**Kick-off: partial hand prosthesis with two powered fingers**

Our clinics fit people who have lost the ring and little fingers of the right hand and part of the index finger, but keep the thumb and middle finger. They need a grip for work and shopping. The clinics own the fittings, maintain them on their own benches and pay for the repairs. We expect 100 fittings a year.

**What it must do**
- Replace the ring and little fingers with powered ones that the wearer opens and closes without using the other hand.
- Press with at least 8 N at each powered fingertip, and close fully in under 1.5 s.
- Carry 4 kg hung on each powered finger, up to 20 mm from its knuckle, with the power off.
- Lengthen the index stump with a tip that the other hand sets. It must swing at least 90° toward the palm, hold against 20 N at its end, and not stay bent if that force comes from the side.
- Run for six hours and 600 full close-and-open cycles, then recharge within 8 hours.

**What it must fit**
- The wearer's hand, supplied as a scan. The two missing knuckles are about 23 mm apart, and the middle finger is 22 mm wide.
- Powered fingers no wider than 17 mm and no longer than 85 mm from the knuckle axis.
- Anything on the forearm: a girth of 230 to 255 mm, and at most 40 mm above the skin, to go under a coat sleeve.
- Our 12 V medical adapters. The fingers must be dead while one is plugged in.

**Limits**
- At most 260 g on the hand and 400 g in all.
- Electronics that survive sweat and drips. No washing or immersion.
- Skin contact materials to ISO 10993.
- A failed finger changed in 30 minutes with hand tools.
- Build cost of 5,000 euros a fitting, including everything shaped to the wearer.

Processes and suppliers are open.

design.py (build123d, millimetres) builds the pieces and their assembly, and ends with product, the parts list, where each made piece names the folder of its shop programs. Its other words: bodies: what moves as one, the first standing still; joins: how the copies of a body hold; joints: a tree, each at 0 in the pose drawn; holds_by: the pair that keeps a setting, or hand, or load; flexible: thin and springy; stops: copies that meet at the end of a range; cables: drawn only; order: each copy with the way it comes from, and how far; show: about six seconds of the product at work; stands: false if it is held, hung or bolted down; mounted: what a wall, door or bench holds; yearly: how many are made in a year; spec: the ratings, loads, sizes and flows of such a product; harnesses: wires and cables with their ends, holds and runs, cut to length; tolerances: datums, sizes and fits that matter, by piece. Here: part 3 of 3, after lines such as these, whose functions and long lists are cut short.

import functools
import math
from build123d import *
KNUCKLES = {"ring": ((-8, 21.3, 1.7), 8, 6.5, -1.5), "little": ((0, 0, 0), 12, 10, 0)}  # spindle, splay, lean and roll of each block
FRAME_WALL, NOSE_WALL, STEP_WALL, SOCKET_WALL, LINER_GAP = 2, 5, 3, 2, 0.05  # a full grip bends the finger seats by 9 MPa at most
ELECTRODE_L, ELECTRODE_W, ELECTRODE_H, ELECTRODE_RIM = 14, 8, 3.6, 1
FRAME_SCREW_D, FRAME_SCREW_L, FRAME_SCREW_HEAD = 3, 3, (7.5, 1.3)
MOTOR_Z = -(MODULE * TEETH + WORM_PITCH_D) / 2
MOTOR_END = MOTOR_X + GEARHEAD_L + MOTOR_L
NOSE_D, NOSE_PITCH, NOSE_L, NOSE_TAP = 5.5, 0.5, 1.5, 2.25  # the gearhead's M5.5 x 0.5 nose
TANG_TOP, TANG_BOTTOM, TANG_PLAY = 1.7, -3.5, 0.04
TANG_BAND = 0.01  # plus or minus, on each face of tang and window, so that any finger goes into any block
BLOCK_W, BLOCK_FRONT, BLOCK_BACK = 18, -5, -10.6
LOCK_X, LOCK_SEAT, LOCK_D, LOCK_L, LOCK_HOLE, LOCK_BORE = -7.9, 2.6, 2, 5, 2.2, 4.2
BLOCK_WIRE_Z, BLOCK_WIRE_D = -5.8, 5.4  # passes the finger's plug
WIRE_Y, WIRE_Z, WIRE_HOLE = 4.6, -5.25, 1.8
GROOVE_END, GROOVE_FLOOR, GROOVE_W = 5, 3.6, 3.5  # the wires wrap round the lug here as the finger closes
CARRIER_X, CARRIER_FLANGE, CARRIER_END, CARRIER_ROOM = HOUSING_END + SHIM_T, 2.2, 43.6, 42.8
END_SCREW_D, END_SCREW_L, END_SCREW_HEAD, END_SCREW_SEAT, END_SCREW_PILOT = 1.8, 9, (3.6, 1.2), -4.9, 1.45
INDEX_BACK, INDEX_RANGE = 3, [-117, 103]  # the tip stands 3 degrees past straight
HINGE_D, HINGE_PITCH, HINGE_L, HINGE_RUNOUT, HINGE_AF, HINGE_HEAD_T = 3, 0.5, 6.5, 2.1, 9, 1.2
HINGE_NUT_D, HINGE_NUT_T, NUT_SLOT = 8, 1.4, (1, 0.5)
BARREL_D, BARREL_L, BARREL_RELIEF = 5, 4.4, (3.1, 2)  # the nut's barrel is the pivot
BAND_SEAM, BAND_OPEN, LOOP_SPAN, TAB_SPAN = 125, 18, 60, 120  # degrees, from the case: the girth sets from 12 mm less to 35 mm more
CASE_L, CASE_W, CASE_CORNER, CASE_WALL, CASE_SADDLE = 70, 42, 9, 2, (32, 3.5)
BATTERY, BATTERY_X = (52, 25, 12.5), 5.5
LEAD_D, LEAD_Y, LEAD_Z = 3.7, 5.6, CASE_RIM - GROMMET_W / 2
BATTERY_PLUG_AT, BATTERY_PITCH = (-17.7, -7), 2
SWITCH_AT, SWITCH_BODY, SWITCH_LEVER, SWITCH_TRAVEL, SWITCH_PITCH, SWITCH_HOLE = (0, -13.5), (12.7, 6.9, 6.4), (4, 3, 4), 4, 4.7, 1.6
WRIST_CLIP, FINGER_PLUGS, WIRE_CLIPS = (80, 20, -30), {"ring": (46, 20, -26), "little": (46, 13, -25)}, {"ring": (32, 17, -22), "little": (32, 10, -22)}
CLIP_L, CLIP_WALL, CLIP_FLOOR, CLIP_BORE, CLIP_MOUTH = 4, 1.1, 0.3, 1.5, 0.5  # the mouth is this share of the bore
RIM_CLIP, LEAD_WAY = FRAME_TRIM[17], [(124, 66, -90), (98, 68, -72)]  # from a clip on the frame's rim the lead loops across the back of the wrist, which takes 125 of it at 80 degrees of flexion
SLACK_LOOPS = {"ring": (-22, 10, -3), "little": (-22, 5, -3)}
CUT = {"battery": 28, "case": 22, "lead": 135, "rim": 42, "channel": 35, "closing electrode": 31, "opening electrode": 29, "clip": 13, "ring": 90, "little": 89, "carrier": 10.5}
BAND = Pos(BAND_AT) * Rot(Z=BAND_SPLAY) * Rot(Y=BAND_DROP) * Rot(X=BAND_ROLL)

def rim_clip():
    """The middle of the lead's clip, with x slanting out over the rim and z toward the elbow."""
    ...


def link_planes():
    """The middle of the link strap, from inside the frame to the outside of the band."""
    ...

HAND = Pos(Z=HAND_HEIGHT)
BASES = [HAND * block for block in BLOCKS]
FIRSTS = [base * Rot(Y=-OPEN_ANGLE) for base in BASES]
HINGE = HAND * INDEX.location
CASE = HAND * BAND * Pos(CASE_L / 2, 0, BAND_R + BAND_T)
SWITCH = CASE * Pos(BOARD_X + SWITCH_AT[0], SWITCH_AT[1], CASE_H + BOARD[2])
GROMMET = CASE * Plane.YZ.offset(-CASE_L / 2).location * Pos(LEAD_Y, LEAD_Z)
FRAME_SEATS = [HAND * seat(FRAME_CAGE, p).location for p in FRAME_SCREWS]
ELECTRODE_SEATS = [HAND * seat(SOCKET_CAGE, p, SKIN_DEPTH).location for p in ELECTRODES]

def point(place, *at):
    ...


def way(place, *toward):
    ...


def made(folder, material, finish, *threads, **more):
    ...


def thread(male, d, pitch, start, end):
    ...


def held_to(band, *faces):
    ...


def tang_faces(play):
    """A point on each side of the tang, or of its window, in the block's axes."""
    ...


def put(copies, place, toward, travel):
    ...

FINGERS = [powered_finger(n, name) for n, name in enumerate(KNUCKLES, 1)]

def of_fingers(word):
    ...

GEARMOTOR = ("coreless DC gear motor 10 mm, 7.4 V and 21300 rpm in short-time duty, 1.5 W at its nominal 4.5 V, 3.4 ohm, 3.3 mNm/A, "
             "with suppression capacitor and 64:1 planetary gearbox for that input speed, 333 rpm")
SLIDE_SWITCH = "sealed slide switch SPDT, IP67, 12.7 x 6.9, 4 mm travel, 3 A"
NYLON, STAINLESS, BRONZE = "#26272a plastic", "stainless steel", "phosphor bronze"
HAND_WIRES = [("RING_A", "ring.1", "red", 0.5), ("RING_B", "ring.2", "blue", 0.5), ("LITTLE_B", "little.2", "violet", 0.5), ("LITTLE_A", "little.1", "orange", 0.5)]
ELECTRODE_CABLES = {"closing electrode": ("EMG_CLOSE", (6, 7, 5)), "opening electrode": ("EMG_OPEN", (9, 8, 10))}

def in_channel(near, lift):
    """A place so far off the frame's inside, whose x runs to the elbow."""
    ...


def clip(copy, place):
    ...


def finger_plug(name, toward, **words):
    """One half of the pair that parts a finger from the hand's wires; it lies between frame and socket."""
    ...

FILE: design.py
def finger_harness(n, name):
    """The motor's own leads: gripped by the carrier, they run back through housing and block and draw their slack from the frame's nose.
    Their plug goes on once they are through the housing, and stays on: it passes block and frame."""
    base, first = BASES[n - 1], FIRSTS[n - 1]
    to_drilling = Vector(0, WIRE_Y, WIRE_Z - MOTOR_Z).normalized()
    motor = {"on": f"Gearmotor-{n}", "by": "lead", "at": point(first, (MOTOR_END + CARRIER_ROOM) / 2, 0, MOTOR_Z), "out": way(first, *to_drilling), "row": way(first, *to_drilling.cross(Vector(1, 0, 0))), "pitch": 0.8}
    return {"name": f"{name.title()} motor", "after": f"Carrier-{n}",
            "ends": {"motor": motor, "plug": finger_plug(name, -1, mates=f"Hand.{name}", fitted_in_place=True, after="Lead grommet-1")},
            "holds": {"carrier": clip(f"Carrier-{n}", first * Pos(CARRIER_X + CARRIER_FLANGE / 2, WIRE_Y, WIRE_Z)),
                      "clip": {**clip("Frame-1", in_channel(WIRE_CLIPS[name], CLIP_FLOOR + CLIP_BORE / 2)), "after": f"Wire bush-{n}"}},
            "runs": [["motor", CUT["carrier"], "carrier", CUT[name], point(first, GROOVE_END, WIRE_Y, WIRE_Z), *(point(base, x, WIRE_Y, BLOCK_WIRE_Z) for x in (BLOCK_FRONT, BLOCK_BACK - NOSE_WALL)),
                      point(base, *SLACK_LOOPS[name]), "clip", CUT["clip"], "plug"]],
            "wires": [[net, f"motor.{end[-1]}", f"plug.{end[-1]}", f"AWG30 PTFE flex {colour}", amps] for net, end, colour, amps in HAND_WIRES if end.startswith(name)]}


def hand_harness():
    """One plug on the controller, a sleeved lead with slack for the wrist to bend, and loose wires between frame and socket."""
    ends = {"controller": {"board": "Controller board-1", "ref": "J2"}, **{name: finger_plug(name, 1, mates=f"{name.title()} motor.plug") for name in KNUCKLES}}
    groove = in_channel(WRIST_CLIP, CLIP_FLOOR + LEAD_D / 2)
    holds = {"case": clip("Lead grommet-1", GROMMET * Rot(Y=-90)), "rim": clip("Frame-1", HAND * rim_clip().location), "wrist": {**clip("glue", groove), "on": "Frame-1"}}
    runs = [["controller", CUT["case"], "case"], {"via": ["case", CUT["lead"], *(point(HAND, *p) for p in LEAD_WAY), "rim", CUT["rim"], "wrist"], "cover": "grey sleeve"},
            *(["wrist", CUT["channel"], name] for name in KNUCKLES)]
    for n, (name, place) in enumerate(zip(ELECTRODE_CABLES, ELECTRODE_SEATS), 1):
        ends[name] = {"on": f"Electrode-{n}", "by": "lead", "at": point(place, ELECTRODE_L / 2, 0, ELECTRODE_H - 0.5), "out": way(place, 1, 0, 0), "row": way(place, 0, 1, 0), "pitch": 0.8, "after": f"Electrode-{n}"}
        runs.append(["wrist", CUT[name], name])
    cores = lambda signal, pins: [[net, str(pin), str(k), colour, 0.001] for k, (net, pin, colour) in enumerate(zip(("EMG_SUPPLY", signal, "GND"), pins, ("brown", "white", "black")), 1)]
    return {"name": "Hand", "after": "Lead grommet-1", "ends": ends, "holds": holds, "runs": runs,
            "wires": [[net, f"controller.{pin}", end, f"AWG28 silicone {colour}", amps] for pin, (net, end, colour, amps) in enumerate(HAND_WIRES, 1)],
            "cables": [{"kind": "3x0.035 screened flex cable", "d": 1.3, "from": "controller", "to": name, "cores": cores(*row)} for name, row in ELECTRODE_CABLES.items()]}


def battery_harness():
    pack = {"on": "Battery-1", "by": "lead", "at": point(CASE, BATTERY_X - BATTERY[0] / 2, BATTERY_PLUG_AT[1], CASE_WALL + BATTERY[2] / 2), "out": way(CASE, -1, 0, 0), "row": way(CASE, 0, -1, 0), "pitch": BATTERY_PITCH}
    return {"name": "Battery", "after": "@forearm band", "ends": {"controller": {"board": "Controller board-1", "ref": "J1"}, "pack": pack}, "runs": [["controller", CUT["battery"], "pack"]],
            "wires": [[net, f"controller.{pin}", f"pack.{pin}", f"AWG26 silicone {colour}", amps] for pin, (net, colour, amps) in enumerate((("PACK", "red", 1), ("NTC", "white", 0.001), ("GND", "black", 1)), 1)]}


product = {
    "name": "Partial hand prosthesis with two powered fingers",
    "yearly": 100,
    "pieces": {
        "Frame": made("frame", "PA12", "#23272a paint"),
        "Socket": made("socket", "silicone", "#cfc6cc plastic"),
        "Anchor": made("anchor", "stainless steel 316", STAINLESS),
        "Mount plate": made("mount_plate", "stainless steel 304", STAINLESS),
        "Knuckle block": made("knuckle_block", "stainless steel 303", STAINLESS),
        "Wire bush": made("wire_bush", "acetal (POM)", "black plastic"),
        "Sector": made("sector", BRONZE, "#c9ab5c bronze"),
        "Motor housing": made("motor_housing", "aluminium 6061-T6", "#e4e6e8 anodised"),
        "Worm": made("worm", "stainless steel 420", STAINLESS),
        "Pintle": made("pintle", BRONZE, BRONZE),
        "Quill": made("quill", BRONZE, BRONZE),
        "Thrust washer": made("thrust_washer", BRONZE, BRONZE),
        "Spacer": made("spacer", "brass C360", "brass"),
        "Knuckle cover": made("knuckle_cover", "PA12", NYLON),
        "Tendon shim": made("tendon_shim", "PET", NYLON),
        "Carrier": made("carrier", "PA12", NYLON),
        "Roller": made("roller", "acetal (POM)", "white plastic"),
        "Tendon lever": made("tendon_lever", "stainless steel 303", STAINLESS),
        "End segment": made("end_segment", "PA12", NYLON),
        "Return spring": made("return_spring", "stainless steel 304", STAINLESS),
        "Pad": made("pad", "rubber NBR", "#4d5357 plastic"),
        "Thimble": made("thimble", "PA12", "#1b1e20 paint"),
        "Hinge base": made("hinge_base", "stainless steel 420", STAINLESS),
        "Index stem": made("index_stem", "stainless steel 420", STAINLESS),
        "Friction washer": made("friction_washer", BRONZE, BRONZE),
        "Hinge bolt": made("hinge_bolt", "stainless steel 303", STAINLESS, thread(True, HINGE_D, HINGE_PITCH, (0, 0, HINGE_RUNOUT), (0, 0, HINGE_L))),
        "Hinge nut": made("hinge_nut", "stainless steel 303", STAINLESS, thread(False, HINGE_D, HINGE_PITCH, (0, 0, -HINGE_NUT_T), (0, 0, BARREL_L - BARREL_RELIEF[1]))),
        "Index tip": made("index_tip", "rubber NBR", "#2b2e31 plastic"),

        "Band": made("band", "rubber CR", "#22242b plastic"),
        "Loop strip": made("loop_strip", "fabric", "#1a1b1f plastic"),
        "Closing tab": made("closing_tab", "fabric", "#1a1b1f plastic"),
        "Case": made("case", "PA12", NYLON),
        "Lid": made("lid", "PA12", NYLON),
        "Case gasket": made("case_gasket", "foam", "black plastic"),
        "Switch seal": made("switch_seal", "foam", "black plastic"),
        "Lead grommet": made("lead_grommet", "silicone", "#454a56 plastic"),
        "Controller board": made("controller_board", "FR4", "green plastic"),
        "Gearmotor": {"bought": GEARMOTOR, "material": "steel", "finish": STAINLESS, "grams": 13.5, "threads": [thread(True, NOSE_D, NOSE_PITCH, (0, 0, 0), (0, 0, -NOSE_L))]},
        "Gearmotor shaft": {"bought": GEARMOTOR, "material": "steel", "finish": STAINLESS, "grams": 0.3},
        "Electrode": {"bought": "myoelectric sensor with amplifier and current-limited skin contacts, 3.3 V 1 mA, screened lead", "material": "ABS", "finish": "grey plastic", "grams": 2},
        "Battery": {"bought": "lithium polymer battery 2S, 7.4 V, 800 mAh, with protection board, cell balancer and thermistor", "finish": "#3a5fa8 plastic", "grams": 34},
        "Switch body": {"bought": SLIDE_SWITCH, "material": "zinc steel", "finish": "zinc steel", "grams": 1.5},
        "Switch lever": {"bought": SLIDE_SWITCH, "material": "pom", "finish": "black plastic", "grams": 0.3},
        "Jack cap": {"bought": "silicone blanking cap with pull tab, for a 5.5 hole", "material": "silicone", "finish": "black plastic", "grams": 0.15},
        "Light pipe": {"bought": "panel light pipe 4 x 7.5", "material": "PC", "finish": "clear", "grams": 0.13},
        "Vent membrane": {"bought": "acoustic vent membrane on a self-adhesive polyester ring, 6 across, IP67", "material": "PET", "finish": "black plastic", "grams": 0.01},
        "Sealing washer": {"bought": "EPDM sealing washer 2.2 x 4.2 x 0.5", "material": "rubber EPDM", "finish": "black rubber", "grams": 0.01},
        "Link strap": {"bought": "woven elastic webbing 10 x 1.5, 120 long", "material": "fabric", "finish": "#454a56 plastic", "grams": 1.5},
        "Disc spring": {"bought": "disc spring DIN 2093, 10 x 4.2 x 0.6, 500 N", "material": "stainless spring steel 301", "finish": STAINLESS, "grams": 0.3, "flexible": True},
        "Frame screw": {"bought": "stainless truss head socket screw M3x3", "material": "stainless steel 304", "finish": STAINLESS, "threads": [thread(True, FRAME_SCREW_D, 0.5, (0, 0, 0), (0, 0, -FRAME_SCREW_L))]},
        **dict.fromkeys(("End screw", "Foot screw"), {"bought": "stainless thread-forming screw for plastics 1.8 x 9", "material": "stainless steel 304", "finish": STAINLESS,
                                                      "threads": [thread(True, END_SCREW_D, -0.7, (0, 0, 0), (0, 0, -END_SCREW_L))]}),
        # The machine screws go in with removable thread locker, which is listed as a join only where nothing else holds them
        "Mount screw": {"bought": "ISO4762 M2.5x10", "finish": STAINLESS},
        "Stop screw": {"bought": "ISO4026 M2.5x6", "finish": STAINLESS},
        "Lock screw": {"bought": "stainless hexalobular socket cap screw M2x5, ISO 14579", "material": "stainless steel 304", "finish": STAINLESS, "threads": [thread(True, LOCK_D, 0.4, (0, 0, 0), (0, 0, -LOCK_L))]},
        "Carrier screw": {"bought": "ISO7045 M1.6x8", "finish": STAINLESS},
        "Case screw": {"bought": "TAPPING 2.2x9.5", "finish": STAINLESS},
        "Spindle": {"bought": "hardened stainless dowel pin 3 m6 x 13", "material": "stainless steel 420", "finish": STAINLESS},
        "Cross pin": {"bought": "hardened stainless pin 1.5 x 15, knurled at one end", "material": "stainless steel 420", "finish": STAINLESS},
        "Joint pin": {"bought": "hardened stainless dowel pin 2 m6 x 14, ISO 8734", "material": "stainless steel 420", "finish": STAINLESS},
        "Roller pin": {"bought": "hardened stainless pin 1 x 10, knurled at one end", "material": "stainless steel 420", "finish": STAINLESS},
        "Hook pin": {"bought": "ISO2338 1x10", "finish": STAINLESS},
    },
    "tolerances": {"Sector": held_to(TANG_BAND, *((x, z, y) for x, y, z in tang_faces(0))), "Knuckle block": held_to(TANG_BAND, *tang_faces(TANG_PLAY))},
    "bodies": {"hand": ["Frame-1"], **FINGERS[0]["bodies"], **FINGERS[1]["bodies"], "index tip": ["Index stem-1", "Index tip-1"], "switch lever": ["Switch lever-1"]},
    "joins": [*of_fingers("joins"), ["Hinge base-1", "Thimble-1", "glue"], ["Index tip-1", "Index stem-1", "glue"], ["Electrode-1", "Socket-1", "snap"], ["Electrode-2", "Socket-1", "snap"],
              ["Link strap-1", "Frame-1", "glue"], ["Link strap-1", "Band-1", "sew"], ["Case-1", "Band-1", "glue"], ["Switch body-1", "Controller board-1", "solder"],
              ["Thimble-1", "Socket-1", "press"],  # primed and bonded with silicone adhesive, on a sleeve that bends with the wearer's knuckle
              ["Hinge nut-1", "Hinge bolt-1", "glue"],  # removable thread locker keeps the hinge's friction as set
              ["Case gasket-1", "Case-1", "glue"], ["Switch seal-1", "Switch body-1", "glue"], ["Jack cap-1", "Lid-1", "press"], ["Light pipe-1", "Lid-1", "glue"], ["Vent membrane-1", "Lid-1", "glue"],
              ["Loop strip-1", "Band-1", "sew"], ["Loop strip-2", "Band-1", "sew"], ["Closing tab-1", "Loop strip-2", "sew"],  # the tab's free end hooks onto the other loop strip
              ["Battery-1", "Case-1", "glue"]],  # foam tape that peels off
    "joints": [*of_fingers("joints"),
               {"name": "index hinge", "type": "hinge", "on": "hand", "moves": "index tip", "at": point(HINGE, 0, 0, 0), "axis": way(HINGE, 0, 0, 1), "range": INDEX_RANGE, "holds_by": ["Friction washer-1", "Index stem-1"]},
               {"name": "power switch", "type": "slide", "on": "hand", "moves": "switch lever", "at": point(SWITCH, 0, 0, SWITCH_BODY[2]), "axis": way(SWITCH, 1, 0, 0), "range": [0, SWITCH_TRAVEL],
                "holds_by": ["Switch body-1", "Switch lever-1"]}],
    "stops": [*of_fingers("stops"), *({"joint": "power switch", "at": at, "between": ["Switch lever-1", "Switch body-1"]} for at in (0, SWITCH_TRAVEL))],
    **{word: of_fingers(word) for word in ("couples", "drives", "tools", "carries", "springs")},
    # Rails. +BATT: the pack, 7.4 V, through the 2 A fuse F1. VM: +BATT behind the power switch, which cuts both drives; 1 A running.
    #   +3V3: regulator U3 from VM, 20 mA, for the controller U1 and, filtered, for the electrodes.
    # Charging: a 12 V medical adapter (class II) at J3 feeds the charger U4: 150 mA to 8.4 V from any input of 9 to 19 V, and only while the pack's thermistor reads 0 to 40 C,
    #   with the switch on or off. While the adapter is in, Q1 cuts +3V3, so that electrodes and drives are dead.
    # Ring and little motors: bridges A and B of U2, J2 pins 1 to 4, harness Hand, then each motor's own lead. Winding 3.4, bridge 0.36, shunt 0.15 and wires 0.2 ohm make a loop
    #   of 4.1 ohm (5 hot): a stall would draw 1.3 A even from a flat pack of 6.6 V. The bridges chop at 1.33 A (1.07 to 1.6), clear above U1's thresholds.
    #   U1 ramps each start, holds the mean to 7.4 V, and reads the shunts every millisecond. Once the current, at its rate of rise, is within 6 ms of 0.9 A closing or 0.45 A
    #   opening, U1 shorts the motor to brake its rotor, and resets the timed position. The first tenth of a second of opening may take 0.9 A, to free a grip.
    #   For the last tenth of a stroke U1 halves the speed, not the torque: it gives 3.6 V and 3.5 V for each ampere,
    #   which stalls at 2.4 A or the pack's limit. No run lasts over 2 s, and U2's fault pin ends it at once. The worms are the brakes.
    # Signs: the yellow lamp D5 burns while U4 charges. U1 tells the pack's level by 1 to 4 flashes of the red lamp D4 and beeps of BZ1 when it is switched on or the adapter is
    #   pulled. Under 7.3 V both warn each minute; under 7 V the fingers only open, so that the pack never runs out on a grip. A fault gives a long tone.
    # Closing and opening electrodes: analogue inputs of U1 behind ESD diodes and 340 Hz filters, J2 pins 5 to 10, harness Hand. Battery and its thermistor: J1, harness Battery.
    "cables": of_fingers("cables"),
    "harnesses": [*(finger_harness(n, name) for n, name in enumerate(KNUCKLES, 1)), hand_harness(), battery_harness()],
    "order": [
        {"put": ["Frame-1"]},
        *of_fingers("order"),
        put(["Link strap-1"], link_planes()[1].location, (1, 0, -0.3), 25),
        {"group": "forearm band", "steps": [
            {"put": ["Band-1"]},
            *(put([f"Loop strip-{n}"], BAND * Rot(X=side * (LOOP_SPAN + BAND_OPEN) / 2 - BAND_SEAM), (0, 0, 1), 10) for n, side in ((1, -1), (2, 1))),
            put(["Closing tab-1"], BAND * Rot(X=-BAND_SEAM), (0, 0, 1), 25),
            put(["Case-1"], CASE, (0, 0, 1), 10),
            put(["Battery-1"], CASE, (0, 0, 1), 20),
            {"group": "controller", "steps": [{"put": ["Controller board-1"]}, put(["Switch body-1", "Switch lever-1"], CASE, (0, 0, 1), 8)]},
            put(["@controller"], CASE, (0, 0, 1), 10)]},
        put(["@forearm band"], BAND, (1, 0, 0), 30),
        put(["Lead grommet-1"], CASE, (0, 0, 1), 10),
        put(["Case gasket-1", "Switch seal-1"], CASE, (0, 0, 1), 15),
        {"group": "case lid", "steps": [{"put": ["Lid-1"]}, put(["Light pipe-1"], CASE, (0, 0, 1), 12), put(["Vent membrane-1"], CASE, (0, 0, -1), 12)]},
        put(["@case lid"], CASE, (0, 0, 1), 18),
        *(put([f"{piece}-{n}" for n in range(1, 7)], CASE, (0, 0, 1), 20) for piece in ("Sealing washer", "Case screw")),
        put(["Jack cap-1"], CASE, (1, 0, 0), 6),
        put(["Socket-1"], HAND, (1, 0, 0), 100),
        *(put([f"Electrode-{n}"], s, (0, 0, -1), 8) for n, s in enumerate(ELECTRODE_SEATS, 1)),
        *(put([f"Anchor-{n}"], s, (0, 0, -1), 8) for n, s in enumerate(FRAME_SEATS, 1)),
        *(put([f"Frame screw-{n}"], s, (0, 0, 1), 10) for n, s in enumerate(FRAME_SEATS, 1)),
        {"group": "index unit", "steps": [
            {"put": ["Hinge nut-1"]},
            *(put([copy], HINGE, (0, 0, -1), 12) for copy in ("Friction washer-2", "Index stem-1", "Friction washer-1", "Hinge base-1", "Disc spring-1", "Disc spring-2", "Hinge bolt-1")),
            put(["Index tip-1"], HINGE, (1, 0, 0), 20),
            put(["Thimble-1"], HINGE, (0, 1, 0), 22),
            put(["Foot screw-1"], HINGE, (-1, 0, 0), 32)]},
        put(["@index unit"], HINGE, (1, 0, 0), 25),
    ],
    "show": [{"move": {"ring knuckle": 85, "little knuckle": 85}, "seconds": 1.3}, {"move": {"index hinge": 80}, "seconds": 0.8}, {"move": {"ring knuckle": 0, "little knuckle": 0}, "seconds": 1.2},
             {"move": {"ring knuckle": 40, "little knuckle": 60}, "seconds": 1}, {"move": {"ring knuckle": 0, "little knuckle": 0}, "seconds": 1}, {"move": {"index hinge": 0}, "seconds": 0.8}],
    "stands": False,
    "mounted": ["Socket-1", "Band-1"],  # worn on the hand and the forearm
    "spec": {"grams": 310, "volts": 7.4, "run_hours": 6},
}
